To: design team
Subject: kick-off, driverless orchard sprayer vehicle

Growers on steep sites can't find tractor drivers for spraying, and tractors tip there. We will build a battery-electric, driverless sprayer vehicle that carries its load level. Buyers are contractors and larger fruit farms, served by farm-machinery dealers with hand tools and a forklift. At harvest the same vehicle must haul pallets. We plan 100 a year.

**Load**
- 2,000 kg on a 1,200 × 800 mm pallet base.
- For spraying, a standard 600 L container, 1,200 × 800 × 1,000 mm, outlet S60×6.
- Filled with ready-mixed spray through a DN 25 cam coupling to EN 14420-7.

**Ground**
- Load kept level on cross slopes to 20° and gradients to 18°, without tipping.
- 3.5 km/h on the flat; climbs 18° fully laden.
- Mean ground pressure with a full spray container: 50 kPa at most.
- 200 mm clear under the hull.

**Size, standing on level ground**
- Width 2.0 m, height 2.6 m under hail nets, length 3.7 m for the headlands.
- Dry mass 2,100 kg at most, for the dealers' trailers.

**Work**
- Eight hours of mixed work per charge, averaging 3 kW.
- At least 20 L/min of spray, at up to 10 bar, to both sides, reaching 3 m from the centre line.

**Safety**
- ISO 18497 for driverless farm machines, ISO 13857 for guards.
- Touching a person or trunk ahead must stop it, at 200 N or less, before the body reaches them.

**Surroundings**
- Rain, mud, spray chemicals, hosing down.

**Cost**
- Works cost of €60,000.

We are a sheet-metal and welding shop with lathes and a small mill. We can't bore a large weldment after welding, and 100 a year won't pay for moulds or press tools.

The designer's answer:

**What the slope does to the load**

I budget 1,640 kg dry. Welded steel usually comes out heavier, so I calculate with 1,880 kg. With 2,000 kg on the deck that is 3.9 t, or 38.1 kN.

The load's centre lies about 500 mm above the deck. With the deck's top at 1,200 mm, that is 1.70 m above the ground. On a fixed deck and a 20° cross slope, the load's weight line falls only 0.14 m inside the downhill track edge (0.765 cos 20° − 1.70 sin 20°). If the deck levels about a pivot 1.09 m up, the load stays over that pivot and the margin is 0.35 m. So levelling is also what keeps the vehicle upright. Levelling the whole hull on moving track frames would mean lifting nearly everything, so I tilt only the deck.

Soil decides wheels or tracks. Four tyres with 250 × 250 mm footprints carry the sprayer's 24.3 kN at 97 kPa. Two rubber belts, 230 mm wide with 1,400 mm on the ground, give 38 kPa. I take the belts. They stand 1,300 mm apart, with a 900 mm hull between them and fenders 1,550 mm wide over all.

**Driving and turning**

At 18°, with 7% rolling resistance, each sprocket needs 38.1 kN × (sin 18° + 0.07 cos 18°) × 0.160 m / 2 = 1,150 Nm. A 24 Nm motor on a bought 60:1 wheel drive gives 24 × 60 × 0.94 = 1,350 Nm up to 2 km/h, inside the gearbox's 1,400 Nm. At 66 rpm the vehicle does 4 km/h. Spinning on the spot on the flat, with a friction of 0.6, takes about 1,200 Nm. The 32 Nm motor brakes hold 1,920 Nm at each sprocket, against 940 Nm for parking on 18°.

On a crest one roller may carry a whole track's 19 kN. Its two 6306 bearings stand 32 kN at rest. The idlers also take side force in turns, so they get taper rollers. Behind each idler a grease adjuster tensions the belt and a coil spring yields to stones. The spring is caged at 17 kN, twice the belt's rated pull (1,350 / 0.160 = 8.4 kN), so driving at rated torque doesn't compress it. Peak torque in reverse can.

The rollers are turned from C45. The sprockets are laser-cut from 450 HB wear plate. Cast track frames would need patterns, so mine are box tube between 8 mm laser-cut cheeks. Each bolts to the hull with eight M16 and two dowels, whose holes are reamed once the frame is lined up.

**A gimbal without a boring mill**

The deck turns on a steel cross with four 40 mm pins. Bushes in the weldments would need line boring, which we can't do. I put sealed spherical bearings in turned housings that bolt on, so the bearings take up the welding errors. With 2.2 t at rest on two pins, each carries 10.8 kN, 17 mm out from the cross: about 30 MPa. Both actuators pulling at their 20 kN peak make it about 85 MPa, little for 42CrMo4.

One actuator for each axis would be simpler to control. Two side by side behind the pivot can both work on both axes: together they pitch the deck, against each other they roll it. With the load tilted 25°, its moment is 19.6 kN × 0.61 m × sin 25° = 5.1 kNm. The worse-placed actuator then has a lever of 0.31 m and bears 8.2 kN from the load alone, against 16 kN rated. An emergency stop there at 6.2 m/s², with the lever fore and aft down to 0.38 m, adds 2,000 × 6.2 × 0.61 / (2 × 0.38) = 10.0 kN. The sum of 18.2 kN stays under the 20 kN peak, and the actuators hold 25 kN.

Their strokes give 25° of roll or 20° of pitch, but not both at once. At 20° of roll about 30 mm of stroke remains, worth some 4° of pitch. Rows run mostly along or across a slope, but whether that is enough stays open until the buyer answers. More would take a higher pivot, as the end switches are set to keep the deck off the hull.

**Stopping on touch**

From 4 km/h the brakes pull 2 × 32 × 60 / 0.160 = 24 kN, or 6.2 m/s². With 0.1 s for relay and brakes the vehicle needs 0.11 + 0.10 = 0.21 m. A foam sensing edge can't give way that far. I use an aluminium bar on two 30 mm shafts with 300 mm of stroke, and sprung wings that bring it to 1,750 mm, wider than the tracks.

Two 60 N gas springs push the bar out. Their slope leaves 2 × 60 × 420 / 516 = 98 N to overcome, and cams open the switches within the first 10 mm of travel. Springs of 90 N would take 146 N and leave only 54 N for friction, the slide's weight downhill and the blow. Bar and wings wear a 25 mm foam face against that blow. It begins 15 mm above their lower edge, so that the wheel still meets a ramp first. The slide is hinged, and a small wheel behind the bar lifts it over rising ground.

**Spraying, and getting it off again**

A fan on the deck would be in the way at harvest. It goes on the rear wall, in a frame held by eight M12 bolts. A 600 mm impeller on a 3 kW motor blows against a spun cone and out past two stainless pipes with six nozzles each. Slots of 10 mm in the guards ask for 80 mm of distance. The impeller lies 83 and 93 mm behind the guards' outer faces.

The cost aim decides the tank. A moulded one needs a mould, while the standard container is bought and clamps to the same deck as a pallet.

**Hull, current and hoses**

The hull is a welded box of 4 to 10 mm laser-cut steel, powder coated. The covers and the bumper are aluminium, to save mass. The battery sits in the front half, the drives and inverters in the rear. Two filter fans move 240 m³/h through the rear bay, which carries off 1.4 kW with a rise of 17 K.

The pack holds 51.2 V × 600 Ah = 30.7 kWh. A second one would add 350 kg and could break the mass limit. All loads together draw 339 A, so the main leads are 120 mm², with a 350 A fuse. Cables pass the walls in glands. The deck's loom crosses beside the pivot in a slack loop, and the tank's hoses hang in loops long enough for the tilt.

**Building and service**

Hull, track frames, deck and bumper carrier are welded first, and all but the aluminium carrier are coated. Then come rollers, track frames, drives and belts, the electrics and battery, the cross and deck, fenders and bumper, the spray kit, and last the lids and container. With the belt off, each roller comes out downward with its axle. The battery is the awkward one: tank, deck, lid and isolator must come off before it can be lifted.

**Check against the brief**

- Payload of 2,000 kg on the pallet base, and the container: met at rest, where each joist sees at most 4.9 kN × 0.27 m / 23.7 cm³ = 56 MPa. What an emergency stop adds has to be worked out with the braking. The container's clamps are unbolted for every change of load, and stay off for a pallet higher than 122 mm. Then the end posts and two straps over the load are to hold it. One lashing plate couldn't take them, so four stand over the joists, far enough apart for a forklift's tines. Two ratchet straps with single hooks are to come with the vehicle, but aren't in the model yet. Securing it on slopes is to be tested.
- Level to 20° across and 18° along: met one at a time (25° and 20°); missed when both come together. Halfway through a turn on 18° the load leans about 3°: can the buyer live with that?
- No tipping: the load's weight line stays 0.35 m inside the track across a 20° slope and 0.28 m inside along 18°; to be tested on rough ground. A laden emergency stop leaves little margin and counts as missed. The controller holds the laden vehicle to 3.5 km/h, but the brakes must also bite more gently: 4 m/s² then stops it in 0.10 + 0.12 = 0.22 m on the flat. Merely weaker brakes won't do: 20 Nm ones give 15 kN / 3.88 t = 3.9 m/s² on the flat, but only 0.8 m/s² down 18°, with nothing in reserve. A stop in two stages has to be worked out, one that stays safe if the first stage fails.
- Speed: met, 4 km/h, and 3.5 km/h laden.
- Driverless: row radar, obstacle radar and navigation computer are fitted; how surely they keep it in the row is to be tested.
- Climbing 18° laden: met at 2 km/h. Spinning on the spot there would need about 2,090 Nm, over the 2,000 Nm peak, so the controller takes laden turns on steep ground wide.
- Ground pressure: met, 38 kPa of 50.
- Clearance under the hull: met, 225 mm against 200. The bumper's slide ahead of the hull hangs lower, but lifts.
- Width 1,750, height 2,342, length 3,321 mm: met, against 2,000, 2,600 and 3,700.
- Dry mass: met, 1,640 kg budgeted and about 1,880 kg at worst, against 2,100; to be weighed.
- Eight hours: met at a 3 kW average, which takes 24 kWh. Spraying flat out, at an estimated 6.7 kW, lasts about four hours.
- Spray rate: met. Twelve nozzles give 24 L/min at 10 bar, and about 22 after line losses. Even with 3 bar lost it would be 24 × √0.7 = 20 L/min.
- Reach of 3 m: to be tested.
- Filling coupling: met, on the suction strainer.
- Touch force: 98 N plus friction on the flat, which leaves 102 N for friction and the blow. The controller slows to 0.5 km/h toward anything the front radar sees, and to 0.25 km/h downhill. The foam must be soft enough to give 12 mm at 200 N, or 16.7 N/mm. The slide, about 18 kg, then adds a blow of 0.139 m/s × √(18 kg × 16,700 N/m) = 76 N to the springs' 98 N, 174 N together; at 1 km/h it would be 250 N. Down 18° the slide's own weight adds 55 N and the blow halves to 38 N: 191 N, which leaves only 9 N for friction. Four wiped bushes may well take more, so softer foam or a slower approach downhill has to be worked out. All this is to be tested. Missed if the radar overlooks someone: from 4 km/h the blow is 11 J, or over 500 N even with 20 mm of foam crushed. How to make the front radar dependable for persons has to be worked out. On a steep climb the slide's weight may keep the bar pressed in after a touch: at full stroke the springs push with only 2 × 60 × 120 / 323 = 45 N against its 55 N. The struts must lie flatter. Where soft ground kinks up sharply, the wheel may push the slide with more than 98 N and stop the vehicle for nothing; if trials show that, it needs a larger wheel.
- Stopping distance: met on the flat with good grip. Downhill the controller slows it, since on 18° it would need 0.31 m from 4 km/h, more than the bar's stroke; from 3 km/h it needs 0.08 + 0.11 = 0.19 m. With the gentler braking it would need 0.59 m from 3.5 km/h, so the laden limit there is 2 km/h, for 0.21 m. Wet grass is to be tested.
- ISO 13857: met at the fan, missed under the tilting deck, where the gaps stay open and are only watched by radar. A bellows round the deck must close them. Its folds through 25° of tilt have to be worked out, with the isolator and the side radars moved to where it doesn't cover them. The filter fans can then draw from below: 240 m³/h through the two slots in the hull's floor, 0.078 m² together, is 0.9 m/s. ISO 18497: stop loops, person-detecting radars and a sounder are provided; to be tested.
- Rain, mud, chemicals and hosing: sealed connectors outside, drained bays and stainless spray pipes; to be tested.
- Cost: not costed, so the €60,000 isn't shown yet. The bought container, the laser-cut weldments and the bolt-on bearing housings serve it.

**Still to do**

The model that follows has no bellows, no braking in two stages and no front radar that is dependable for persons yet.

1. Before its release: work out these three, the struts and the foam, try them out together with strapping and bumper, and cost the parts.
2. Alongside, and also before release: get the buyer's answer on the lean in turns.

design.py (build123d, millimetres) builds the pieces and their assembly, and ends with product, the parts list, where each made piece names the folder of its shop programs. Its other words: bodies: what moves as one, the first standing still; joins: how the copies of a body hold; joints: a tree, each at 0 in the pose drawn; stops: copies that meet at the end of a range; loops: pins that close a linkage; couples: gears, screws, belts and cables; followers: pushed along until they touch; rolls: how it runs on the floor; springs: their two ends; order: each copy with the way it comes from, and how far; show: about six seconds of the product at work; along: threaded on before the wire is fixed; carries: the load of its use; yearly: how many are made in a year; spec: the ratings, loads, sizes and flows of such a product; drives: what moves each axis; tools: tool points with their payload; harnesses: wires and cables with their ends, holds and runs, cut to length; tolerances: datums, sizes and fits that matter, by piece. Part 1 of 6:

FILE: design.py
"""Tracked orchard sprayer with a self-levelling deck. The bumper is toward -y; left is -x, as seen from the front."""
from contextlib import contextmanager
from math import asin, atan2, ceil, cos, degrees, hypot, radians, sin, tan

from build123d import *


SIDES = {"left": -1, "right": 1}
BEND_R = {2: 2, 3: 4, 4: 5, 6: 8}  # inside radius for each thickness of sheet
PITCH = {3: 0.5, 4: 0.7, 5: 0.8, 6: 1, 8: 1.25, 10: 1.5, 12: 1.75, 16: 2, 24: 3}
CLEAR = {3: 3.4, 4: 4.5, 5: 5.5, 6: 7, 8: 9, 10: 11, 12: 13.5, 16: 17.5}
GLAND_PITCH, END_THREAD, WASHER_T = 1.5, 20, 2.5

# Hull
HULL_X, WALL, FLOOR_Z, TOP_Z = 450, 6, 225, 740
HULL_Y = 1000
INNER_X, INNER_Y, SOLE_Z = HULL_X - WALL, HULL_Y - WALL, FLOOR_Z + WALL
HOOD_X, HOOD_Z, HOOD_SLOPE, SKIRT_Z = 370, 847, 35, 715
SHOULDER_Z = HOOD_Z - (HULL_X - HOOD_X) * tan(radians(HOOD_SLOPE))
HOOD_SCREWS, HOOD_GAP, HOOD_PEAK, STRIP_W = [(-950, 735), (-800, 735)], 4, 12, 25  # y, z; it stands off the walls on its gasket, and overhangs the front
BULKHEAD_T, GABLE_Y, GABLE_T, EAVES_Z, APEX_R = 4, 92, 10, 815, 60
ROOF_SLOPE, ROOF_L = 38, 340
GUSSET_X, GUSSET_T, GUSSET_L, GUSSET_Z, RIDGE_Z = 46, 10, 42, 875, 981
BATTERY_BAY, DRIVE_BAY = (-756, -GABLE_Y - GABLE_T), (440, INNER_Y)
DRAIN_D, DRAIN_IN = 10, 24  # drains of the two ventilated bays; those in corners stand clear of the seams
RIM_W, RIM_T, GASKET_T, LID_Z = 30, 8, 6, 744  # spacers stop the lids with the sponge squeezed by a third
LID_TILT, HOOD_L = 27, HULL_Y + HOOD_PEAK + BATTERY_BAY[0]
RAIL_Z, RAIL_T, RAIL_BOLT_X, RAIL_BOLT_Y = 574, 12, 394, 220
HITCH_X, HITCH_BOLTS = 356, [(x, z) for x in (-32, 32) for z in (300, 480)]  # the same at both ends
GRILLE_AT, GRILLE_SIZE, VENT_X, VENT_SCREWS, PAD_D, PAD_DEPTH = (260, 721), (308, 160, 14), 72, 105, 128, 10
CHARGE_AT = (-325, 664)
ISOLATOR_AT, SIDE_RADAR_AT = (-215, 670), (760, 672)  # y, z on the sides, clear of the spray
TWIN_SOCKETS = [(-14, 0), (14, 0)]  # bus in and out on the back of a guard radar
INLET_AT, EXHAUST_AT, LOUVRE, LOUVRE_HOLE = (170, 400), (160, 430), 255, 224  # x, z: the drive bay draws air from the well under the deck, and lets it out at the rear
BUTTON_HOLE = 22.3  # IEC 60947-5-1 panel hole
SOUNDER_AT, SOUNDER_THREAD, SOUNDER_NECK = (60, 560), 20, 20  # x, z on the front wall, behind the apron; screwed in like an M20 x 1.5 gland

# Flange bolts of the hitches
HITCH_BOLT_D = 12  # thread, major diameter
HITCH_BOLT_L = 30  # length under the flange
HITCH_BOLT_PITCH = 1.75  # thread pitch, coarse
HITCH_BOLT_S = 16  # across flats
HITCH_BOLT_K = 11.5  # head height with the flange
HITCH_BOLT_DC = 26.6  # flange diameter
HITCH_BOLT_EDGE = 1.8  # flange thickness at its edge

# Fenders and hoops
FENDER_X, FENDER_Y, FENDER_Z, FENDER_LIP, LIP_SLOPE = 775, 1020, 600, 112, 60
HOOP_Y, HOOP_Z, HOOP_D, HOOP_WALL, HOOP_R, HOOP_LEAN = 950, 1203, 32, 3, 56, 15.5
FRONT_HOOP_X, REAR_HOOP_X, FOOT_T, FOOT_BOLT_Y, FENDER_LAMP_X = 740, 634, 8, 38, 590
ARM_YS = (-HOOP_Y, 0, HOOP_Y)
ARM_BOLTS = [(FENDER_LAMP_X, 0), *((x, y) for x in (REAR_HOOP_X, FRONT_HOOP_X) for y in (-FOOT_BOLT_Y, FOOT_BOLT_Y))]
HOOP_RADAR_Z, HOOP_RADAR_SCREWS = 1180, [(-45, -20), (45, -20)]

# Tracks: rubber belt 230 x 72 x 60; wheels as y, z and running radius
TRACK_X, BELT_W, BELT_T, TREAD_H, LINKS, CORD = 650, 230, 24, 16, 60, 15.4
IDLER, SPROCKET, TEETH = (-750, 260, 220), (750, 335, 145), 14
ROLLER_Z, ROLLER_R, ROLLER_YS = 110, 70, [-410 + 265 * k for k in range(5)]
TREAD_HALF, LANE, WAIST_R, DISC_T, DISC_SEAT = 58, 35, 40, 15, 92
BEARING_D, BEARING_OD, BEARING_W, SHOULDER_BORE = 30, 72, 19, 63  # 6306: two bear 32 kN at rest, and a roller on a crest takes 19
AXLE_D, WHEEL_BORE = BEARING_D - 0.014, BEARING_OD - 0.02  # g6 under the ring that stands, N7 round the one that turns
AXLE_L, AXLE_HOLE, AXLE_THREAD, AXLE_WASHER_T = 155, 30.4, 26, 8
COLLAR_BORE, COLLAR_D, COLLAR_L, SEAL_W, MUD_GAP = 30.2, 40, 15, 10, 2
SHIELD_D, SHIELD_T, SEAL_GAP = BEARING_OD - 1, 3, 1  # the collar's flange and the hub's mouth make a greased labyrinth before the seal
SHIM_T = 2  # a wheel lies against the inner cheek and is this much shorter than its gap; the shim is peeled to suit the weldment
BEAM_X = TRACK_X + SHIM_T / 2
IDLER_SPACER, SPACER_LAND = (31, 38), 20
SEAT_T, SEAT_PILOT, HEEL_SPIGOT, HEEL_DIP = 12, 63, 60, 5
BEAM_W, BEAM_H, BEAM_TOP, BEAM_SPAN, CHEEK_T = 140, 100, 326, (45, 540), 8
WEB_Y, WEB_T, HORN_RAIL_T, HORN_RAIL_ZS = -380, 15, 10, (210, 321)
OUTRIGGER_YS, OUTRIGGER_Z, PAD_T, MOUNT_T = (-380, 380), 275, 20, 12
OUTRIGGER_L = BEAM_X - BEAM_W / 2 - CHEEK_T - HULL_X - PAD_T - MOUNT_T
MOUNT_ZS, MOUNT_SLEEVE, ACCESS_D, DOWEL_D, DOWEL_L, DOWEL_AT = (260, 365), (17, 32, 40), 40, 16, 32, (42, 370)  # the sleeves give each bolt 52 of grip
MOUNT_BOLTS = [(y, z) for y in (-85, 85) for z in MOUNT_ZS]
ACCESS_YS = [y + u for y in OUTRIGGER_YS for u, z in MOUNT_BOLTS if z == MOUNT_ZS[0]]  # a socket reaches the lower bolts through the track frame
FORK_HALF, FORK_T, FORK_L, IDLER_TRAVEL, SLIDER, KEEPER_LAP, SPRING_ROOF_T = 59, 10, 250, 80, (70, 50), 10, 10
BARREL_D, BARREL_L, BARREL_FLATS, BARREL_FLOOR, BARREL_STUD, PISTON_D, VALVE_AT = 56, 160, 46, 22, 24, 40, 12  # grease adjuster: 32 bar set the belt, 183 at full recoil
RECOIL = dict(wire=20, outer=106, active_coils=8, free_length=310, fitted_length=255, ends="closed")  # hot-coiled and preset; caged at 17 kN, twice the belt's pull at rated torque
RECOIL_TRAVEL, SEAT_L, SLEEVE_D, SLEEVE_BORE, BRIDGE_T = 20, 30, 42, 25, 25
TAIL_D, TAIL_PITCH, TAIL_THREAD, TAIL_L = 35, 1.5, 16, RECOIL_TRAVEL + SEAT_L + HEEL_DIP + 13
SLEEVE_L = RECOIL["fitted_length"] - 2 * (SEAT_L - SEAT_T) - RECOIL_TRAVEL
GEAR_RATIO = 60
SPRING_Y = BEAM_SPAN[0] - WEB_T - SEAT_T - RECOIL["fitted_length"]
ADJUSTER_L = SPRING_Y - SEAT_T - IDLER[0] - FORK_L
SPIGOT_D, DRIVE_PCD, HUB_SPIGOT_D, HUB_PCD, MOTOR_PCD, BRAKE_PCD = 180, 215, 100, 140, 160, 132
RING_BORE = SPIGOT_D + 0.4  # room for the pull of the weld; the flange is bedded in sealant
MOTOR_X, MOTOR_L, BRAKE_L, PHASE_PITCH, PHASE_AT, SET_SCREW_AT = 430, 210, 64, 45, (112, -160), 7

# Taper roller bearing 30306, back to back in the idlers: each bears 56 kN at rest, and takes 21 in a laden turn
TAPER_BORE = 30  # bore
TAPER_OD = 72  # outside diameter
TAPER_T = 20.75  # width in all, back to back
TAPER_B = 19  # width of the inner ring
TAPER_CW = 16  # width of the outer ring
TAPER_RI = 1.5  # inner ring: corner radius at the back, smallest
TAPER_RO = 1.5  # outer ring: corner radius at the back, smallest
TAPER_ROLLER = 9.9  # roller diameter, middle
TAPER_N = 14  # rollers
TAPER_ANGLE = 11.677  # outer raceway from the axis
TAPER_LEAN = 9.787  # roller axis from the shaft's axis
TAPER_APEX = -137.152  # height where the cones meet
TAPER_S = 150.015  # from there to the roller's middle

# Levelling deck
PIVOT_Z, CROSS_HALF, CROSS_T, CROSS_ARM, PIN_D, PIN_SEAT = 1090, 80, 60, 70, 40, 45
PIN_AT, PIN_L, PIN_FLOOR, PIN_HEAD, CROSS_THREAD = PIN_SEAT + 2, 64, 41, 50, 22  # its head clamps inner ring and shims on the cross
BALL_D, BALL_OD, BALL_W, RACE_W = 53, 62, 28, 22  # ISO 12240-1 series E, 40: it swivels 7 degrees, so the weldments need no line boring
BOSS_AT, BOSS_D, BOSS_L, BOSS_BORE, BOSS_LIP, BOSS_FLANGE, BOSS_PCD = 83, 76, 31, BALL_OD - 0.02, 54, 112, 96
BOSS_FLANGE_T, BOSS_DEPTH = GABLE_Y - BOSS_AT, (BALL_W + RACE_W) / 2
DECK_X, DECK_Z, DECK_T, FRAME_Z = 610, 1200, 4, 995
DECK_Y, JOIST_Y, JOIST_W, JOIST_H, LUG_T, DECK_RIB_YS = 666, 290, 80, 60, 12, (-135, -45, 45, 135)
WING_X, WING_SLOPE, WING_L = -620, 47, 205  # the end frames' wing, on the left only
RAM_X, RAM_Y, RAM_Z, RAM_LEAN, RAM_RANGE, EYE_GAP, EYE_PIN, EAR_T = 370, 455, 290, 15, [-158, 153], 50, 20, 10
RAM_L, EYE_BORE = (PIVOT_Z - RAM_Z) / cos(radians(RAM_LEAN)), EYE_PIN + 0.2
DECK_LAMP_X, DECK_LAMP_Z, LEVEL_BOX_AT = 311, 1072, (470, 1118)
LEVEL_OUT, DECK_TIE_YS, DECK_TIE_DROP = 18, (-470, -110, 110, 470), 40  # the inclinometer's second socket, and the ties of its lead on the deck's edge
SPARE_SCREWS = [(-519, 1168), (-519, 1040)]  # they close spare holes in the front end frame
RAM_SOCKETS = {"out": 70, "in": 93, "supply": 117}
CLAMP_Y, CLAMP_BOLTS, POST_X = 440, (428, 466), 350
POST_PLAY, JAW_Z, JAW_T, JAW_SCREW_X = 8, 122, 12, 392  # containers differ by 5 in length and height, and grow in the sun

# Container
TANK_W, TANK_L, TANK_H, TANK_R, PALLET_H, BASE_H, PROTECTOR_X = 800, 1200, 1000, 75, 90, 112, 235
CAGE_RINGS, CAGE_XS, CAGE_YS = (312, 515, 718), (-309, -117, 117, 309), (-500, -300, -100, 100, 300, 500)
OUTLET_Z, OUTLET_Y, JET_AT, JET_THREAD, CAP_VENT = 160, 612, (185, 600, 185), 33, 16
RINSE_AT, RINSE_INLET_AT, GAUGING_AT, GAUGING_THREAD = (-JET_AT[0], *JET_AT[1:]), (-520, 1150), (72, JET_AT[1], 152), 20
COVER_H, COVER_LEAN, COVER_CORNER, COVER_SCREWS = 142, 5, 65, [(x, y) for x in (-383, 383) for y in (-400, 400)]

# Bumper and its carrier
CARRIER_X, CARRIER_Y, CARRIER_Z, PANEL_X, HITCH_T = 530, -1150, 629, 420, 10
APRON_TOP, APRON_LEAN, APRON_L, APRON_X = (-1158, 600), 26, 310, 358
APRON_SCREWS = [(x, y) for x in (-320, 320) for y in (-40, -270)]
VEE, VEE_R, VEE_D = [(-110, -38), (-24, -298), (24, -298), (110, -38)], 18, 6
APRON_NOTCH = [(150, 0, 20), (105, -32, 20)]
STOP_AT, STAND_Y, RADAR_Z, RADIO_Z = (384, 600), -1120, 777, 905
GUARD_X, GUARD_Y, GUARD_Z = 425, -1190, 342
BAR_Y, BAR_Z, BAR_H, FACET_L, FACET_BEND = -1700, 80, 130, 56, 55  # a folded wing clears the belt at the full stroke
HINGE_X, HINGE_Y, WING_STEP, WING_TIP, WING_SWING, STOP_R = 500, BAR_Y + 90, 688, 875, 60, 40
BAR_LUG_ZS, WING_LUG_ZS, ANCHOR_D, ANCHOR_Y, ANCHOR_XS, HOOK_Z, HOOK_HOLE = (99, 173), (112, 165), 12, HINGE_Y - 70, (232, 515), 146, 6
RETURN = dict(wire=4, outer=28, active_coils=47, free_length=229, fitted_length=ANCHOR_XS[1] - ANCHOR_XS[0] - ANCHOR_D, ends="hooks")  # pre-galvanised wire, EN 10270-1 DH; 31 N at the wing's tip
DAMPER_AT, DAMPER_RANGE, DAMPER_SCREWS = (3, -64), [-1, 11], [(x, y) for x in (-76, -54) for y in (-10, 10)]  # its button on the shut wing's lug, from the hinge pin
SHAFT_X, SHAFT_Z, SHAFT_D, SHAFT_SPAN, GUIDE_YS, STROKE = 415, 201, 30, (-1625, -1049), (-1244, -1085), 300
SHOE_Y, SHOE_XS, SHOE_L, SHOE_TOP, SHOE_BOLTS = -1620, (-39, 25), 60, 22, [(-27, -18), (-27, 18)]
FOAM_ZS, FOAM_T = (15, 95), 25  # heights over the bar's lower edge; lower down, the foam would meet a ramp before the wheel does
FLOAT_AT, FLOAT_LIFT, FLOAT_PIN, FLOAT_BUSH, CRADLE_X, CRADLE_T = (-1165, 262), 36, 16, 18, 371.5, 10  # the guides' hinge and the outer faces of its arms
STRUT_TOP, STRUT_FOOT, CHEEK_X, BALL_RISE = (-1207, 546), (-1627, 246), HITCH_X + 4, 23
STRUT_THREAD = CRADLE_T  # the ball stud ends flush in the arm, which passes close by the carrier's cheek
STRUT_L = hypot(STRUT_TOP[0] - STRUT_FOOT[0], STRUT_TOP[1] - STRUT_FOOT[1])
GAUGE_AT, GAUGE_GAP, GAUGE_EAR_T = (BAR_Y + 100, 120), 60, 5  # the wheel behind the bar meets a ramp of 21 degrees 7 before bar and wings; it stands in the grass
SWITCH_SCREWS, SWITCH_LIFT, PLUNGER_Z, CAM_RISE, CAM_L, CAM_LAND, WING_CAM_R = [(-36, 0), (-61, 0)], 20, 10, 5, 17, 7, 60
SHAFT_SWITCH_AT, JUNCTION_AT = (SHAFT_X - SHAFT_D / 2 + CAM_RISE, SHAFT_SPAN[1] + CAM_L + 7), (0, -1130)

# Gauge wheel
GAUGE_D = 160  # diameter over the tread
GAUGE_W = 40  # tread width
GAUGE_HUB = 58  # hub length, between the fork's cheeks
GAUGE_BORE = 20  # bore for the axle
GAUGE_ROLLERS = 0  # rollers, 0 for a plain bush
GAUGE_SEAT = 30  # bearing's outside diameter
GAUGE_BOSS = 43  # hub diameter
GAUGE_RIM = 126  # diameter under the tread
GAUGE_WALL = 4.5  # thickness of web, ribs and rim
GAUGE_RIBS = 8  # ribs a side

# Air-blast kit on the rear wall
FAN_Z, BACK_Y, BACK_T, BACK_R, SHELF_Z = 700, 1206, 6, 370, 266
DUCT_R, DUCT_L, RING_R, RING_T, STAY_R, STAY_D, STAY_L = 310, 230, 355, 6, 337, 20, 120
GUARD_T, GUARD_SLOT, GUARD_PITCH, GUARD_SPAN = 3, 10, 14, 100  # ISO 13857 asks 80 behind such slots: the impeller is 93 behind the inlet and 83 behind the outlet
CONE, CONE_R = [(100, 0), (235, 110), (262, 110)], 12
CONE_HOLE, CONE_PCD, FAN_MOTOR_L, FAN_MOTOR_PCD = 170, 500, 190, 130
PIPE_R, PIPE_D, PIPE_WALL, PIPE_ARC, PIPE_MID, PIPE_POST_L = 300, 22, 3, 110, 30, 50
NOZZLE_ANGLES, PIPE_POSTS = (-50, -30, -10, 10, 30, 50), (-40, 40)
SOCKET_D, SOCKET_H, SOCKET_PILOT, SOCKET_DIP, SHROUD_R, SHROUD_ARC = 18, 10, 14, 4, 320, 110
PUMP_AT, MANIFOLD_AT, INLET_TAIL = (130, 1105), (-190, 1105), (100, 0, 105)
FILTER_AT, FILTER_OUT, FILTER_TAIL, VALVE_Z, VALVE_TAIL, TWIN_TAILS = (PUMP_AT[1], SHELF_Z + INLET_TAIL[2]), 80, 38, 65, 140, (16, 62)  # the filters hang outside the tool arms, their bowls free below
FEED_TAIL = 16  # from pump to filter to manifold, which pass the whole 35 L/min
TAIL_STOP_X, TAIL_RADAR_AT, FAN_PLUG_Z = 394, (320, -305), -58  # on the ring at the fan's inlet, from its axis

# Electrics: places on the cooling plate and on the tray, and each unit's screws
PLATE_Z, STUD_H, BUS_X, BATTERY_H = RAIL_Z + 8, 48, 35, 36
INVERTER_X, INVERTER_Y, FUSE_AT, CONTACTOR_XS, CONTACTOR_Y = 255, 882, (BUS_X, 560), (60, -BUS_X), 730
SINK_L, SINK_H, SINK_BASE, FINS, FIN_PITCH, FIN_T = 130, 36, 6, 15, 14, 3
DISTRIBUTOR_AT, CONVERTER_AT, RELAY_AT, CHOPPER_AT = (-175, 545), (345, 580), (0, 895), (-190, 635)
OUTLET_XS = (90, 55, 10, -25, -80, -115)
LEDGE_Z, TRAY_Y, TRAY_Z, BUFFER_Y, COMPUTER_AT = 497, -860, 517, 60, (-250, -860)
BOARD, BOARD_SCREWS, STANDOFF_H = (150, 100, 1.6), [(x, y) for x in (-69, 0, 69) for y in (-44, 44)], 10
FRONT_BOARD_AT, REAR_BOARD_AT = (40, -865), (190, 545)
FEET = {"inverter": (226, 110), "fuse": (0, 116), "contactor": (72, 0), "distributor": (326, 50), "converter": (50, 136), "relay": (190, 0),
        "computer": (186, 90), "pump": (150, 120), "manifold": (200, 80), "radar": (140, 60), "radio": (160, 100), "level": (60, 40), "lamp": (60, 0),
        "isolator": (84, 60), "charge": (44, 44), "guide": (58, 58), "box": (114, 104), "junction": (0, 80), "louvre": (238, 238), "sink": (154, 90),
        "guard radar": (96, 0), "chopper": (184, 60), "filter": (64, 0), "rinse": (48, 0)}

# Cable ways: glands as thread and place in each wall; tie bridges as place and heading on each piece
GLAND_SIZES = {12: 6.2, 16: 8.9, 20: 9.8, 25: 16.7, 32: 13}  # thread: the cable that its seal closes on
GLANDS = {"front wall": {"radar": (12, 0, RADAR_Z), "hoop": (12, -35, 815), "radio": (16, 150, 560), "bumper": (12, -60, 560), "left": (12, -240, 590), "right": (12, 240, 590)},
          "side": {"lamp": (12, -830, 644)},
          "front bulkhead": {"trunk": (16, 230, 690), "supply": (12, 270, 690), "bms": (12, 120, 660), "charge": (25, *CHARGE_AT), "pilot": (12, -270, 660)},
          "front gable": {"plus": (25, BUS_X, 638), "minus": (25, -BUS_X, 638), "trunk": (16, 230, 690), "supply": (12, 270, 690)},
          "rear bulkhead": {"plus": (25, BUS_X, 638), "minus": (25, -BUS_X, 638), "trunk": (16, 230, 690), "supply": (12, 270, 690), "deck": (32, 170, 690),
                            "rams": (12, 110, 690), "right": (16, -90, 700), "left": (16, -130, 700)},
          "rear wall": {"pump": (20, -290, 690), "fan": (12, 255, 700), "valves": (12, 295, 700), "left": (12, -330, 700), "right": (12, 330, 700)},
          "back plate": {"left": (12, -320, -255), "right": (12, 320, -255), "radar": (12, TAIL_RADAR_AT[0] + TWIN_SOCKETS[0][0], TAIL_RADAR_AT[1])}}
CONDUIT_AT, CONDUIT_THREAD, DECK_GLAND_AT = (-230, 690), 32, (130, 1110)
TIES = {"Rear gable": {"deck": (170, 950, 0)},
        "Deck lug": {"rear": (120, 78, 0), "front": (-150, 78, 0)},
        "Front end frame": {"right": (200, 1110, 0), "left": (-200, 1110, 0)},
        "Rear end frame": {"level": (400, 1110, 0)},
        "Tail ring": {"left": (TAIL_STOP_X - 14, -150, 90), "right": (14 - TAIL_STOP_X, -150, 90)},
        "Hull floor": {"rams": (0, 340, 0)},
        "Guide plate": {"left": (-130, -1150, 0), "right": (130, -1150, 0)},
        "Lower bar lug": {"loop": (-260, 0, 0)},
        "Fan back plate": {"bus": (130, -110, 90), "valves": (165, -120, 90), "hose": (50, 140, 0), "section": (20, 104, 0), "return": (60, 220, 0)},
        "Cooling plate": {"feed": (230, 672, 0), "fans": (285, 490, 90)},
        "Electronics tray": {"lamps": (160, -810, 0), "left": (-85, -800, 0), "fans": (220, -900, 0)}}
GROMMET_AT, BREATHER_AT = (150, -1122), (-150, 690)


def polar(r, angle, centre=(0, 0)):
    return centre[0] + r * cos(radians(angle)), centre[1] + r * sin(radians(angle))


def circle_of(d, count, start=0):
    return [polar(d / 2, start + 360 * k / count) for k in range(count)]


def feet(unit, at=(0, 0)):
    """The screw pattern of a bought unit."""
    return sorted({(at[0] + i * FEET[unit][0] / 2, at[1] + j * FEET[unit][1] / 2) for i in (-1, 1) for j in (-1, 1)})


def both_sides(*half):
    """The corners of a symmetric outline, from its right half."""
    return [*half, *((-c[0], *c[1:]) for c in reversed(half) if c[0])]


def outline(*corners):
    """A sketch through corners (x, y) or (x, y, radius)."""
    with BuildSketch(mode=Mode.PRIVATE) as sketch:
        Polygon(*[c[:2] for c in corners], align=None)
        for x, y, r in (c for c in corners if len(c) == 3):
            fillet(sketch.vertices().sort_by_distance((x, y, 0))[0], r)
    return sketch.sketch


def panel(x0, x1, y0, y1, r=0, mode=Mode.ADD):
    with Locations(((x0 + x1) / 2, (y0 + y1) / 2)):
        if r:
            RectangleRounded(abs(x1 - x0), abs(y1 - y0), r, mode=mode)
        else:
            Rectangle(abs(x1 - x0), abs(y1 - y0), mode=mode)


def holes(d, points=((0, 0),)):
    with Locations(*points):
        Circle(d / 2, mode=Mode.SUBTRACT)


def slot(a, b, width):
    with Locations(((a[0] + b[0]) / 2, (a[1] + b[1]) / 2)):
        SlotCenterToCenter(hypot(b[0] - a[0], b[1] - a[1]), width, rotation=degrees(atan2(b[1] - a[1], b[0] - a[0])), mode=Mode.SUBTRACT)


def gland_holes(wall):
    for size, u, z in GLANDS[wall].values():
        holes(size + 0.3 * wall.endswith("bulkhead"), [(u, z)])  # tapped in the thick walls, with a nut in the thin ones


def tie_bridges(piece):
    """Two holes for each cable tie, one on each side of the loom."""
    for u, v, angle in TIES[piece].values():
        holes(8, [polar(8, angle + turn, (u, v)) for turn in (-90, 90)])


def facing(point, axis, x_dir=None):
    return Plane(origin=point, z_dir=axis, x_dir=x_dir or ((0, 1, 0) if abs(axis[0]) > 0.01 else (1, 0, 0))).location


def rounds(d, z0, z1, points=((0, 0),), mode=Mode.ADD):
    """Upright cylinders."""
    with Locations(*[(x, y, (z0 + z1) / 2) for x, y in points]):
        Cylinder(d / 2, abs(z1 - z0), mode=mode)


def bores(d, z0, z1, points=((0, 0),)):
    rounds(d, z0, z1, points, Mode.SUBTRACT)


def peg(d, length, point, axis, mode=Mode.ADD):
    """A cylinder from a point along an axis."""
    with Locations(facing(point, axis)):
        Cylinder(d / 2, length, align=(Align.CENTER, Align.CENTER, Align.MIN), mode=mode)


def block(x0, x1, y0, y1, z0, z1, r=0, mode=Mode.ADD):
    with BuildSketch(Plane.XY.offset(z0), mode=Mode.PRIVATE) as plan:
        panel(x0, x1, y0, y1, r)
    extrude(plan.sketch, z1 - z0, mode=mode)


def hexagon(flats, z0, z1, mode=Mode.ADD):
    with BuildSketch(Plane.XY.offset(z0), mode=Mode.PRIVATE) as plan:
        RegularPolygon(flats / 2, 6, major_radius=False)
    extrude(plan.sketch, z1 - z0, mode=mode)


def turned(*profile, mode=Mode.ADD):
    """Revolves corners (radius, z) about z."""
    revolve(Plane.XZ * outline(*profile), Axis.Z, mode=mode)


def both_ends(*half):
    return [*half, *((r, -z) for r, z in reversed(half))]


def flange(a, b, angle, t, shape, sheet=Plane.XY):
    """Folds a flange on the left of the edge a to b, up for a positive angle. shape: its flat length, or its outline. Gives its plane."""
    width, r = hypot(b[0] - a[0], b[1] - a[1]), BEND_R[t]
    edge = sheet.location * Pos(*a) * Rot(Z=degrees(atan2(b[1] - a[1], b[0] - a[0])))
    centre = t + r if angle > 0 else -r
    section = edge * (Plane.XZ * outline((0, 0), (width, 0), (width, t), (0, t)))
    revolve(section, Axis((0, 0, centre), (angle, 0, 0)).located(edge), abs(angle))
    leaf = Plane(edge * Pos(Z=centre) * Rot(X=angle) * Pos(Z=-centre))
    corners = shape if isinstance(shape, list) else [(width, shape), (0, shape)]
    extrude(leaf * outline((0, 0), (width, 0), *corners), t, dir=leaf.z_dir)
    return leaf


def pierce(leaf, d, points, t):
    with Locations(*[leaf.location * Pos(x, y, t / 2) for x, y in points]):
        Cylinder(d / 2, t, mode=Mode.SUBTRACT)


def box_tube(w, h, wall, length):
    with BuildPart() as tube:
        with BuildSketch():
            RectangleRounded(w, h, 2 * wall)
            RectangleRounded(w - 2 * wall, h - 2 * wall, wall, mode=Mode.SUBTRACT)
        extrude(amount=length)
        peg(8, 2 * wall, (0, -h / 2, length / 2), (0, 1, 0), Mode.SUBTRACT)  # vent and drain
    return tube.part


def coil(spring):
    with BuildPart() as envelope:
        rounds(spring["outer"], 0, spring["fitted_length"])
        bores(spring["outer"] - 2 * spring["wire"], 0, spring["fitted_length"])
    return envelope.part


# ---------------------------------------------------------------- Hull

def make_hull_floor():
    with BuildPart() as floor:
        with BuildSketch():
            Rectangle(2 * INNER_X, 2 * INNER_Y)
            holes(40, [(x, y) for x in (-300, 300) for y in (180, JOIST_Y, 380)])  # drains of the open well
            for s in (-1, 1):
                slot((s * 90, 0), (s * 320, 0), 120)  # leaves and soil fall out of the trestle
            holes(DRAIN_D, [(x, TRAY_Y) for x in (-200, 200)])
            holes(DRAIN_D, [(s * (INNER_X - DRAIN_IN), y) for s in (-1, 1) for y in (DRIVE_BAY[0] + DRAIN_IN, DRIVE_BAY[1] - DRAIN_IN)])  # one lies lowest on any slope
            tie_bridges("Hull floor")
        extrude(amount=WALL)
    return floor.part


def radar_holes(at):
    holes(20, [(at[0] + u, at[1] + v) for u, v in TWIN_SOCKETS])
    holes(CLEAR[5], feet("guard radar", at))


def hull_side(isolator):
    with BuildPart() as side:
        with BuildSketch():
            add(outline((-INNER_Y, FLOOR_Z), (INNER_Y, FLOOR_Z), (INNER_Y, TOP_Z), (BATTERY_BAY[0], TOP_Z), (BATTERY_BAY[0], SHOULDER_Z - 4), (-INNER_Y, SHOULDER_Z - 4)))
            holes(SPIGOT_D + 4, [SPROCKET[:2]])
            holes(6, HOOD_SCREWS)
            radar_holes(SIDE_RADAR_AT)
            gland_holes("side")
            if isolator:
                holes(57, [ISOLATOR_AT])
                holes(CLEAR[5], feet("isolator", ISOLATOR_AT))
        extrude(amount=WALL)
    return side.part


def make_left_hull_side():
    return hull_side(isolator=False)


def make_right_hull_side():
    return hull_side(isolator=True)


def louvre_holes(at):
    for s in (-1, 1):
        with Locations((s * at[0], at[1])):
            RectangleRounded(LOUVRE_HOLE, LOUVRE_HOLE, 10, mode=Mode.SUBTRACT)
        holes(5, feet("louvre", (s * at[0], at[1])))


def hitch_holes():
    holes(CLEAR[12], [(s * HITCH_X + x, z) for s in (-1, 1) for x, z in HITCH_BOLTS])


def vent_screws(at=(0, 0)):
    return [(at[0] + s * VENT_X + i * VENT_SCREWS / 2, at[1] + j * VENT_SCREWS / 2) for s in (-1, 1) for i in (-1, 1) for j in (-1, 1)]


def mast_stays():
    return [p for p in feet("radar", (0, RADAR_Z)) if p[1] > RADAR_Z]


def make_front_wall():
    with BuildPart() as wall:
        with BuildSketch():
            add(outline(*both_sides((HULL_X, FLOOR_Z), (HULL_X, SHOULDER_Z, 6), (HOOD_X, HOOD_Z, 6))))
            hitch_holes()
            holes(116, [(GRILLE_AT[0] + s * VENT_X, GRILLE_AT[1]) for s in (-1, 1)])
            holes(CLEAR[4], vent_screws(GRILLE_AT))
            holes(41, [CHARGE_AT])
            holes(5, feet("charge", CHARGE_AT))
            holes(SOUNDER_THREAD, [SOUNDER_AT])
            holes(CLEAR[5], mast_stays())
            gland_holes("front wall")
        extrude(amount=WALL)
    return wall.part


def make_rear_wall():
    with BuildPart() as wall:
        with BuildSketch():
            panel(-HULL_X, HULL_X, FLOOR_Z, TOP_Z)
            hitch_holes()
            louvre_holes(EXHAUST_AT)
            gland_holes("rear wall")
            holes(CONDUIT_THREAD, [CONDUIT_AT])
        extrude(amount=WALL)
    return wall.part


def make_front_bulkhead():
    with BuildPart() as wall:
        with BuildSketch():
            add(outline(*both_sides((INNER_X, SOLE_Z), (INNER_X, SHOULDER_Z + WALL * tan(radians(HOOD_SLOPE))), (HOOD_X, HOOD_Z, 6))))
            gland_holes("front bulkhead")
        extrude(amount=BULKHEAD_T)
    return wall.part


def make_rear_bulkhead():
    with BuildPart() as wall:
        with BuildSketch():
            panel(-INNER_X, INNER_X, SOLE_Z, TOP_Z)
            louvre_holes(INLET_AT)
            gland_holes("rear bulkhead")
        extrude(amount=BULKHEAD_T)
    return wall.part


def boss_screws(at=(0, 0)):
    return [polar(BOSS_PCD / 2, angle, at) for angle in (60, 120, 240, 300)]


def boss_holes(at=(0, 0)):
    holes(BOSS_D + 0.3, [at])
    holes(CLEAR[8], boss_screws(at))


def gable():
    """The trestle's roof shape, with a neck up to the roll axis."""
    x, z = polar(ROOF_L, 180 - ROOF_SLOPE, (INNER_X, EAVES_Z))
    add(outline(*both_sides((INNER_X, SOLE_Z), (INNER_X, EAVES_Z, 20), (x, z, 20), (80, z, 20), (40, PIVOT_Z + APEX_R, 45))))
    boss_holes((0, PIVOT_Z))


def make_trestle_roof():
    with BuildPart() as roof:
        with BuildSketch():
            Rectangle(ROOF_L - 40, 2 * GABLE_Y)
            holes(8)
        extrude(amount=WALL)
    return roof.part


def make_neck_gusset():  # two on each neck take the deck's fore-and-aft load
    with BuildPart() as gusset:
        extrude(outline((0, GUSSET_Z), (12, GUSSET_Z), (GUSSET_L, RIDGE_Z - 20, 40), (GUSSET_L, RIDGE_Z + 40, 40), (22, PIVOT_Z + 5, 8), (0, PIVOT_Z + 5)), GUSSET_T)
    return gusset.part


def make_trestle_web():  # ties both gables together in the gussets' planes
    with BuildPart() as web:
        block(-GABLE_Y, GABLE_Y, GUSSET_Z, RIDGE_Z, 0, WALL)
    return web.part


def make_trestle_ridge():  # hands that load on to the roofs
    with BuildPart() as ridge:
        block(-200, 200, -GABLE_Y, GABLE_Y, 0, BULKHEAD_T)
    return ridge.part


def make_front_gable():
    with BuildPart() as wall:
        with BuildSketch():
            gable()
            holes(12, [BREATHER_AT])
            gland_holes("front gable")
        extrude(amount=GABLE_T)
    return wall.part


def make_rear_gable():
    with BuildPart() as wall:
        with BuildSketch():
            gable()
            add(outline(*both_sides((330, 310, 80), (330, 765, 50), (190, GUSSET_Z - 15, 50))), mode=Mode.SUBTRACT)
            holes(48, [(s * RAM_X, RAM_Z + 38) for s in (-1, 1)])  # a key reaches the actuators' pins
            tie_bridges("Rear gable")
        extrude(amount=GABLE_T)
    return wall.part


def make_actuator_beam(bore=EYE_BORE):  # two span the hull and hold the lower eyes; they are bored first, and welded in on jig pins
    with BuildPart() as beam:
        with BuildSketch():
            add(outline(*both_sides((INNER_X, -40), (INNER_X, 28), (RAM_X - 35, 28, 20), (RAM_X - 90, 16, 20))))
            holes(bore, [(-RAM_X, 0), (RAM_X, 0)])
        extrude(amount=EAR_T)
    return beam.part


def make_side_rib():  # stiffens the hull's side behind the front outrigger and the gearbox
    top = RAIL_Z - RAIL_T
    with BuildPart() as rib:
        extrude(outline((INNER_X, SOLE_Z), (INNER_X, top), (INNER_X - 35, top), (INNER_X - 66, 400), (INNER_X - 66, SOLE_Z)), EAR_T)
    return rib.part


def lid_screws(bay):
    x, y = INNER_X - RIM_W / 2, (bay[1] - bay[0] - RIM_W) / 2
    return [*((x * k / 2, s * y) for k in range(-2, 3) for s in (-1, 1)), (-x, 0), (x, 0)]


def rim(bay, t, hole):
    with BuildPart() as frame:
        with BuildSketch():
            Rectangle(2 * INNER_X, bay[1] - bay[0])
            RectangleRounded(2 * (INNER_X - RIM_W), bay[1] - bay[0] - 2 * RIM_W, 8, mode=Mode.SUBTRACT)
            holes(hole, lid_screws(bay))
        extrude(amount=t)
    return frame.part


def lid(bay):
    x, y = HULL_X + 1 - BEND_R[3], (bay[1] - bay[0]) / 2 - 1
    with BuildPart() as cover:
        with BuildSketch():
            Rectangle(2 * x, 2 * y)
            holes(CLEAR[6], lid_screws(bay))
        extrude(amount=3)
        for s in (-1, 1):
            flange((s * x, s * y), (s * x, -s * y), -90, 3, 20)  # drip edges
    return cover.part


def make_battery_rim():
    return rim(BATTERY_BAY, RIM_T, 6)


def make_drive_rim():
    return rim(DRIVE_BAY, RIM_T, 6)


def make_battery_gasket():
    return rim(BATTERY_BAY, GASKET_T, 12.5)


def make_drive_gasket():
    return rim(DRIVE_BAY, GASKET_T, 12.5)


def make_battery_lid():
    return lid(BATTERY_BAY)


def make_drive_lid():
    return lid(DRIVE_BAY)


def hood_corners(gap):
    """Crown and knee, so far outside the walls' edges; heights from the hood's underside."""
    top = HOOD_Z + HOOD_GAP
    return (HOOD_X + gap * tan(radians(HOOD_SLOPE / 2)), HOOD_Z + gap - top), (HULL_X + gap, SHOULDER_Z + gap * tan(radians(45 - HOOD_SLOPE / 2)) - top)


def hood_holes(d):
    for y, z in HOOD_SCREWS:
        for s in (-1, 1):
            peg(d, 20, (s * (HULL_X - 10), y - BATTERY_BAY[0] + HOOD_L / 2, z - HOOD_Z - HOOD_GAP), (s, 0, 0), Mode.SUBTRACT)


def make_hood():
    (x0, z0), (x1, z1) = hood_corners(HOOD_GAP)
    crown, knee = (BEND_R[3] * tan(radians(a / 2)) for a in (HOOD_SLOPE, 90 - HOOD_SLOPE))
    x, slope = x0 - crown, hypot(x1 - x0, z1 - z0) - crown - knee
    with BuildPart() as hood:
        with BuildSketch():
            Rectangle(2 * x, HOOD_L)
        extrude(amount=3)
        for s in (-1, 1):
            shoulder = flange((s * x, s * HOOD_L / 2), (s * x, -s * HOOD_L / 2), -HOOD_SLOPE, 3, slope)
            flange((0, slope), (HOOD_L, slope), HOOD_SLOPE - 90, 3, HOOD_Z + HOOD_GAP + z1 - knee - SKIRT_Z, shoulder)
        hood_holes(CLEAR[6])
    return hood.part


def make_hood_gasket():  # a frame of sponge strip, into which the walls press by a third
    hem = SKIRT_Z - HOOD_Z - HOOD_GAP
    (crown, knee), (inner_crown, inner_knee) = hood_corners(HOOD_GAP), hood_corners(HOOD_GAP - GASKET_T)
    outside, inside = both_sides((knee[0], hem), (*knee, BEND_R[3]), (*crown, BEND_R[3])), both_sides((inner_knee[0], hem), inner_knee, inner_crown)
    with BuildPart() as gasket:
        extrude(Plane.XZ * outline(*outside, *reversed(inside)), HOOD_L / 2, both=True)
        block(-FENDER_X, FENDER_X, STRIP_W - HOOD_L / 2, HOOD_L / 2 - STRIP_W, hem + 2 * STRIP_W, 1, mode=Mode.SUBTRACT)
        hood_holes(12)
    return gasket.part


def make_bay_rail():
    with BuildPart() as rail:
        with BuildSketch():
            panel(-20, INNER_X - RAIL_BOLT_X, -260, 260)
            holes(12, [(0, -RAIL_BOLT_Y), (0, RAIL_BOLT_Y)])
        extrude(amount=RAIL_T)
    return rail.part


def make_tray_ledge():
    with BuildPart() as ledge:
        with BuildSketch():
            panel(-20, INNER_X - RAIL_BOLT_X, -80, 80)
            holes(6, [(0, -BUFFER_Y), (0, BUFFER_Y)])
        extrude(amount=RIM_T)
    return ledge.part


def make_hitch_pad():
    with BuildPart() as pad:
        with BuildSketch():
            panel(-55, 55, 275, 505, 8)
            slot((0, 355), (0, 425), 56)
            holes(12, HITCH_BOLTS)
        extrude(amount=12)
    return pad.part


def make_beam_pad():
    with BuildPart() as pad:
        with BuildSketch():
            panel(-115, 115, 232, 393, 10)
            panel(-50, 50, 275, 350, 20, Mode.SUBTRACT)
            holes(16, MOUNT_BOLTS)
            holes(DOWEL_D, [DOWEL_AT])
        extrude(amount=PAD_T)
    return pad.part


def make_drive_ring():
    r = RING_BORE / 2
    with BuildPart() as ring:
        turned((r, 4), (r + 2, 4), (r + 2, 0), (125, 0), (125, PAD_T), (r + 1, PAD_T), (r, PAD_T - 1))
        bores(12, 0, PAD_T, circle_of(DRIVE_PCD, 8, 22.5))
    return ring.part


def make_pivot_boss():  # a bolt-on bearing housing, finished on the lathe; thrust presses its flange on the plate
    r, rim_, spigot = BOSS_BORE / 2, BOSS_FLANGE / 2, BOSS_D / 2
    with BuildPart() as boss:
        turned((r + 1, 0), (rim_ - 1, 0), (rim_, 1), (rim_, BOSS_FLANGE_T), (spigot, BOSS_FLANGE_T), (spigot, BOSS_L - 1), (spigot - 1, BOSS_L),
               (BOSS_LIP / 2, BOSS_L), (BOSS_LIP / 2, BOSS_DEPTH), (r, BOSS_DEPTH), (r, 1))
        bores(8, 0, BOSS_FLANGE_T, boss_screws())
    return boss.part


def make_grille():
    with BuildPart() as grille:
        with BuildSketch():
            RectangleRounded(*GRILLE_SIZE)
            for x in (-VENT_X, VENT_X):
                for r in (21, 32, 43, 54):
                    for start in range(45, 360, 90):
                        gap = degrees(5.5 / r)
                        SlotArc(Edge.make_three_point_arc(*(polar(r, start + a, (x, 0)) for a in (gap, 45, 90 - gap))), 8, mode=Mode.SUBTRACT)
            holes(CLEAR[4], vent_screws())
        extrude(amount=2)
    return grille.part


def make_filter_frame():
    with BuildPart() as frame:
        with BuildSketch():
            RectangleRounded(*GRILLE_SIZE)
            holes(PAD_D, [(-VENT_X, 0), (VENT_X, 0)])
            holes(CLEAR[4], vent_screws())
        extrude(amount=PAD_DEPTH)
    return frame.part


def make_filter_pad():
    with BuildPart() as pad:
        rounds(PAD_D, 0, PAD_DEPTH)
    return pad.part


# ---------------------------------------------------------------- Fenders and hoops

def make_fender_arm():
    with BuildPart() as arm:
        with BuildSketch():
            add(outline((HULL_X, -30), (600, -52), (758, -52, 8), (758, 52, 8), (600, 52), (HULL_X, 30)))
            holes(8, ARM_BOLTS)
        extrude(amount=8)
    return arm.part


def make_fender_gusset():
    with BuildPart() as gusset:
        extrude(outline((0, 0), (0, -55), (290, -10), (290, 0)), 6)
    return gusset.part


def make_right_fender():
    x0, x1 = HULL_X + 2, FENDER_X - 3 - BEND_R[3]
    w = x1 - x0 - 2
    lip = [(w, 62, 25), (w - 95, FENDER_LIP, 60), (0, FENDER_LIP, 6)]
    with BuildPart() as fender:
        with BuildSketch():
            panel(x0, x1, -FENDER_Y, FENDER_Y)
            holes(10, [(x, y + at) for x, y in ARM_BOLTS for at in ARM_YS])
        extrude(amount=3)
        flange((x1, FENDER_Y - 2), (x1, 2 - FENDER_Y), -90, 3, 40)
        flange((x0, FENDER_Y), (x0 + w, FENDER_Y), -LIP_SLOPE, 3, lip)
        flange((x0 + w, -FENDER_Y), (x0, -FENDER_Y), -LIP_SLOPE, 3, [(w - x, y, r) for x, y, r in reversed(lip)])
    return fender.part


def mirrored(part):
    with BuildPart() as other:
        mirror(part, about=Plane.YZ)
    return other.part


def make_left_fender():
    return mirrored(make_right_fender())


def hoop_corners(x):
    """The centre line; the tube's ends stand 5 above the fender, in the holes of the feet."""
    rise = HOOP_Z - FENDER_Z - 5
    top = x - rise * tan(radians(HOOP_LEAN))
    return [(-x, 0), (-top, rise), (top, rise), (x, 0)]


def hoop(x):
    with BuildPart() as tube:
        with BuildLine() as path:
            FilletPolyline(*hoop_corners(x), radius=HOOP_R)  # the corners take the bender's radius
        with BuildSketch(Plane(path.wire() @ 0, z_dir=path.wire() % 0)):
            Circle(HOOP_D / 2)
            holes(HOOP_D - 2 * HOOP_WALL)
        sweep(path=path.wire())
    return tube.part


def make_front_hoop():
    return hoop(FRONT_HOOP_X)


def make_rear_hoop():
    return hoop(REAR_HOOP_X)


def make_hoop_foot():
    with BuildPart() as foot:
        with BuildSketch():
            RectangleRounded(54, 104, 14)
            slot((-2.2, 0), (2.2, 0), HOOP_D + 0.2)
            holes(10, [(0, -FOOT_BOLT_Y), (0, FOOT_BOLT_Y)])
        extrude(amount=FOOT_T)
    return foot.part


def make_hoop_bracket():
    with BuildPart() as bracket:
        with BuildSketch():
            add(outline(*both_sides((62, -42, 8), (88, 10, 8), (88, 52, 8))))
            holes(CLEAR[5], HOOP_RADAR_SCREWS)
        extrude(amount=4)
    return bracket.part


# ---------------------------------------------------------------- Track units

def beam_access():
    return [(MOUNT_ZS[0] - BEAM_TOP + BEAM_H / 2, BEAM_SPAN[1] - y) for y in ACCESS_YS if y > BEAM_SPAN[0]]


def make_track_beam():
    with BuildPart() as beam:
        add(box_tube(BEAM_W, BEAM_H, 5, BEAM_SPAN[1] - BEAM_SPAN[0]))
        for y, z in beam_access():
            peg(ACCESS_D, BEAM_W, (-BEAM_W / 2, y, z), (1, 0, 0), Mode.SUBTRACT)
    return beam.part


def make_beam_cheek():
    *front, fourth, last = ROLLER_YS
    sole, reach, jaw, window = ROLLER_Z - 30, (SLIDER[0] - SLIDER[1]) / 2, AXLE_HOLE / 2, (SPRING_Y - 88, SPRING_Y - 3)
    hem = [c for y in front for c in ((y - 45, sole, 15), (y + 45, sole, 15), (y + 85, 175, 30), (y + 180, 175, 30))]  # arches let the soil out
    tail = [(fourth - 45, sole, 15), (fourth + 45, sole, 15), (fourth + 90, 160, 30), (last - 70, sole, 60), (last + 42, sole, 15), (last + 42, 140, 20),
            (last - 30, 195, 120), (last - 75, 275, 120), (BEAM_SPAN[1] + 20, BEAM_TOP, 10)]  # deep enough for the last roller's 19 kN; the sprocket passes it sideways
    with BuildPart() as cheek:
        with BuildSketch():
            add(outline((-860, 200, 40), (ROLLER_YS[0] - 85, 200, 30), *hem, *tail, (-860, BEAM_TOP, 40)))
            slot((IDLER[0] - reach - 30, IDLER[1]), (IDLER[0] + reach + IDLER_TRAVEL, IDLER[1]), SLIDER[1])  # 30 in hand for a worn belt
            holes(AXLE_HOLE, [(y, ROLLER_Z) for y in ROLLER_YS])
            with Locations(*[(y, 0) for y in ROLLER_YS]):  # a roller goes up into these forks complete with its axle
                add(outline(*both_sides((jaw + 4, sole), (jaw, sole + 8), (jaw, ROLLER_Z))), mode=Mode.SUBTRACT)
            panel(*window, IDLER[1] - 25, IDLER[1] + 25, 12, Mode.SUBTRACT)  # over the grease valve
            holes(ACCESS_D, [(y, MOUNT_ZS[0]) for y in ACCESS_YS if not window[0] < y < window[1]])
        extrude(amount=CHEEK_T)
    return cheek.part


def beam_web(hole):
    with BuildPart() as plate:
        with BuildSketch():
            panel(-BEAM_W / 2, BEAM_W / 2, -50, BEAM_TOP - SPRING_ROOF_T - IDLER[1])
            holes(hole)
        extrude(amount=WEB_T)
    return plate.part


def make_beam_end_plate():
    return beam_web(HEEL_SPIGOT + 0.6)


def make_rod_guide():
    return beam_web(BARREL_D + 1.5)


def make_horn_rail():  # stiffens the cheek against the idler's side thrust in a turn
    with BuildPart() as rail:
        extrude(outline((0, -820), (12, -820), (30, -640, 50), (30, WEB_Y - 12, 8), (0, WEB_Y - 12)), HORN_RAIL_T)
    return rail.part


def make_spring_roof():
    with BuildPart() as roof:
        with BuildSketch():
            panel(-BEAM_W / 2, BEAM_W / 2, WEB_Y - 65, BEAM_SPAN[0])
        extrude(amount=SPRING_ROOF_T)
    return roof.part


def make_outrigger():
    return box_tube(100, 80, 5, OUTRIGGER_L)


def make_outrigger_plate():  # the joint face and the seats of the sleeves are kept free of powder, as is the face of its pad
    with BuildPart() as plate:
        with BuildSketch():
            panel(-115, 115, FLOOR_Z, 393, 10)
            holes(CLEAR[16], MOUNT_BOLTS)
            holes(DOWEL_D, [DOWEL_AT])
        extrude(amount=MOUNT_T)
    return plate.part


def make_outrigger_gusset():
    with BuildPart() as gusset:
        extrude(outline((0, 0), (80, 0), (80, 10), (10, 70), (0, 70)), CHEEK_T)
    return gusset.part


def make_bolt_sleeve():
    return sleeve(*MOUNT_SLEEVE)


def bearing_at(half):
    """From a wheel's middle to its bearings' shoulders; half: from there to its cheeks, or to the legs of the idler's fork."""
    return half - SHIM_T / 2 - COLLAR_L - (TAPER_T if half == FORK_HALF else BEARING_W)


def wheel_bore(half):
    """A seat at each end for bearing and seal."""
    r, end = WHEEL_BORE / 2, half - MUD_GAP
    turned(*both_ends((SHOULDER_BORE / 2, bearing_at(half)), (r, bearing_at(half)), (r, end - 1), (r + 1, end), (0, end)), mode=Mode.SUBTRACT)

def make_track_roller():
    end, nave = BEAM_W / 2 - MUD_GAP, DISC_SEAT / 2
    with BuildPart() as roller:
        turned(*both_ends((WAIST_R, LANE - 2), (ROLLER_R, LANE - 2), (ROLLER_R, TREAD_HALF - 2), (ROLLER_R - 2, TREAD_HALF), (nave, TREAD_HALF), (nave, end - 1), (nave - 1, end), (0, end)))
        wheel_bore(BEAM_W / 2)
    return roller.part


def make_idler_hub():
    end, seat = FORK_HALF - MUD_GAP, DISC_SEAT / 2
    with BuildPart() as hub:
        turned(*both_ends((50, LANE), (seat, LANE), (seat, end - 1), (seat - 1, end), (0, end)))
        wheel_bore(FORK_HALF)
    return hub.part


def make_idler_disc():
    with BuildPart() as disc:
        with BuildSketch():
            Circle(IDLER[2])
            holes(DISC_SEAT + 0.2)
            holes(108, circle_of(290, 6))
        extrude(amount=DISC_T)
    return disc.part


def make_wheel_axle():  # it passes through both cheeks, which its two bolts clamp on shim, collars, inner rings and spacer
    r, half = AXLE_D / 2, AXLE_L / 2
    with BuildPart() as shaft:
        turned(*both_ends((r, half - 1), (r - 1, half), (0, half)))
        for s in (-1, 1):
            bores(12, s * half, s * (half - AXLE_THREAD))
    return shaft.part


def make_axle_washer():  # bridges the cheek's fork under the bolt's 35 kN
    return sleeve(CLEAR[12], 44, AXLE_WASHER_T)


def make_roller_spacer():  # threaded on the axle before the second bearing goes in
    return sleeve(31, 38, 2 * bearing_at(BEAM_W / 2))


def make_idler_spacer():  # its land centres it in the hub until the axle is in; it is faced to give the bearings 0 to 0.05 of end play
    end, land, half = FORK_HALF - SHIM_T / 2 - COLLAR_L - BEARING_W, SHOULDER_BORE / 2 - 0.5, SPACER_LAND / 2
    bore, r = (d / 2 for d in IDLER_SPACER)
    with BuildPart() as spacer:
        turned(*both_ends((land, half - 1), (land - 1, half), (r, half), (r, end), (bore, end)))
    return spacer.part


def make_seal_collar():  # hardened, and plunge ground under the lips
    r, rim_, root = COLLAR_D / 2, SHIELD_D / 2, COLLAR_L - SHIELD_T
    with BuildPart() as collar:
        turned((COLLAR_BORE / 2, 0), (r - 1, 0), (r, 1), (r, root, 0.5), (rim_, root), (rim_, COLLAR_L - 1), (rim_ - 1, COLLAR_L), (COLLAR_BORE / 2, COLLAR_L))
    return collar.part


def make_fork_leg():
    with BuildPart() as leg:
        with BuildSketch():
            add(outline((-35, -35, 25), (FORK_L, -35), (FORK_L, 35), (-35, 35, 25)))
            holes(AXLE_HOLE)
        extrude(amount=FORK_T)
    return leg.part


def make_fork_bridge():
    with BuildPart() as bridge:
        with BuildSketch():
            Rectangle(2 * FORK_HALF, 70)
            holes(CLEAR[12])
        extrude(amount=BRIDGE_T)
    return bridge.part


def make_idler_slider():
    with BuildPart() as slider:
        with BuildSketch():
            SlotOverall(SLIDER[0], SLIDER[1] - 1)
            holes(AXLE_HOLE)
        extrude(amount=FORK_T)
    return slider.part


def make_idler_keeper():  # laps the cheek's slot from outside, so that both cheeks take the idler's side thrust
    with BuildPart() as keeper:
        with BuildSketch():
            RectangleRounded(SLIDER[0], SLIDER[1] + 2 * KEEPER_LAP, 6)
            holes(CLEAR[12])
        extrude(amount=AXLE_WASHER_T)
    return keeper.part


def seat_profile():
    r, pilot = RECOIL["outer"] / 2, SEAT_PILOT / 2
    return [(r - 1, 0), (r, 1), (r, SEAT_T), (pilot, SEAT_T), (pilot, SEAT_L - 2), (pilot - 2, SEAT_L)]


def make_spring_seat():
    with BuildPart() as seat:
        turned((BARREL_STUD / 2, 0), *seat_profile(), (BARREL_STUD / 2, SEAT_L))
    return seat.part


def make_spring_heel():  # slides on the sleeve's tail, and is centred in the beam's end plate
    bore, spigot = TAIL_D / 2 + 0.25, HEEL_SPIGOT / 2
    with BuildPart() as heel:
        turned((bore, -HEEL_DIP), (spigot - 1, -HEEL_DIP), (spigot, 1 - HEEL_DIP), (spigot, 0), *seat_profile(), (bore, SEAT_L))
    return heel.part


def make_recoil_spring():
    return coil(RECOIL)


def make_recoil_sleeve():  # the nut on its tail holds the spring's preload off the belt; its shoulder ends the recoil
    bore, tail, end = SLEEVE_BORE / 2, TAIL_D / 2, SLEEVE_L + TAIL_L
    with BuildPart() as tube:
        turned((bore, 0), (SLEEVE_D / 2, 0), (SLEEVE_D / 2, SLEEVE_L), (tail, SLEEVE_L), (tail, end - 1), (tail - 1, end), (bore, end))
    return tube.part


WHEEL_WINDOWS = 36, circle_of(218, 12)


def hub_holes():
    holes(HUB_SPIGOT_D)
    holes(CLEAR[12], circle_of(HUB_PCD, 8, 22.5))


def make_sprocket():
    with BuildPart() as sprocket:
        with BuildSketch() as rim_:
            Circle(172)
            with PolarLocations(168.5, TEETH, 90):
                Circle(26, mode=Mode.SUBTRACT)  # seats of the belt's steel inserts
            fillet([v for v in rim_.vertices() if hypot(v.X, v.Y) > 171.9 and abs(v.Y) > 1], 5)
            hub_holes()
            holes(*WHEEL_WINDOWS)
        extrude(amount=20)
    return sprocket.part


def make_sprocket_spacer():
    with BuildPart() as spacer:
        with BuildSketch():
            Circle(88)
            hub_holes()
        extrude(amount=LANE - 10)
    return spacer.part


def make_sprocket_disc():
    with BuildPart() as disc:
        with BuildSketch():
            Circle(SPROCKET[2])
            hub_holes()
            holes(*WHEEL_WINDOWS)
        extrude(amount=DISC_T)
    return disc.part


# ---------------------------------------------------------------- Levelling deck

def cross_outline(half):
    w = CROSS_ARM / 2
    return outline(*both_sides((w, -half), (w, -w, 25), (half, -w), (half, w), (w, w, 25), (w, half)))


def make_pivot_cross():
    with BuildPart() as cross:
        extrude(cross_outline(CROSS_HALF), CROSS_T)
        for x, y in circle_of(2, 4):
            with Locations(facing((x * CROSS_HALF, y * CROSS_HALF, CROSS_T / 2), (x, y, 0), (0, 0, 1))):
                CounterSinkHole(PIN_D / 2, PIN_D / 2 + 1, CROSS_HALF - PIN_SEAT, 90)
                Hole(6, CROSS_HALF - PIN_SEAT + CROSS_THREAD)
    return cross.part


def make_pivot_pin():  # 40 f7
    r, head = PIN_D / 2 - 0.02, PIN_HEAD / 2
    with BuildPart() as pin:
        turned((6.75, 0), (r - 1, 0), (r, 1), (r, PIN_L), (head, PIN_L), (head, PIN_L + 5), (head - 1, PIN_L + 6), (10, PIN_L + 6), (10, PIN_FLOOR), (6.75, PIN_FLOOR))
    return pin.part


def clamp_bolts():
    return [(s * x, y + s * 38) for s in (-1, 1) for x in CLAMP_BOLTS for y in (-CLAMP_Y, CLAMP_Y)]


def make_deck_plate():
    x = DECK_X - DECK_T - BEND_R[DECK_T]
    with BuildPart() as deck:
        with BuildSketch():
            Rectangle(2 * x, 2 * DECK_Y)
            for u, v in clamp_bolts():
                slot((u - 6, v), (u + 6, v), CLEAR[12])  # the clamps are set to the container
        extrude(amount=DECK_T)
        for s in (-1, 1):
            edge = flange((s * x, s * DECK_Y), (s * x, -s * DECK_Y), -90, DECK_T, 60)
            pierce(edge, 8, [(DECK_Y - y, DECK_TIE_DROP + k) for y in DECK_TIE_YS for k in (-8, 8)], DECK_T)
    return deck.part


def wing_point(along, below=0):
    """A point on the end frames' sloping wing."""
    return polar(below, WING_SLOPE - 90, polar(along, 180 + WING_SLOPE, (WING_X, DECK_Z)))


def guard_screws():
    return [wing_point(along, 15) for along in (40, WING_L - 40)]


def end_frame_outline():
    tip, z = wing_point(WING_L), FRAME_Z + DECK_T + BEND_R[DECK_T]
    add(outline((tip[0] + 12, z), (DECK_X, z), (DECK_X, DECK_Z, 9), (WING_X, DECK_Z), tip, (tip[0], z + 20)))
    holes(CLEAR[6], guard_screws())
    return (DECK_X, z), (tip[0] + 12, z)
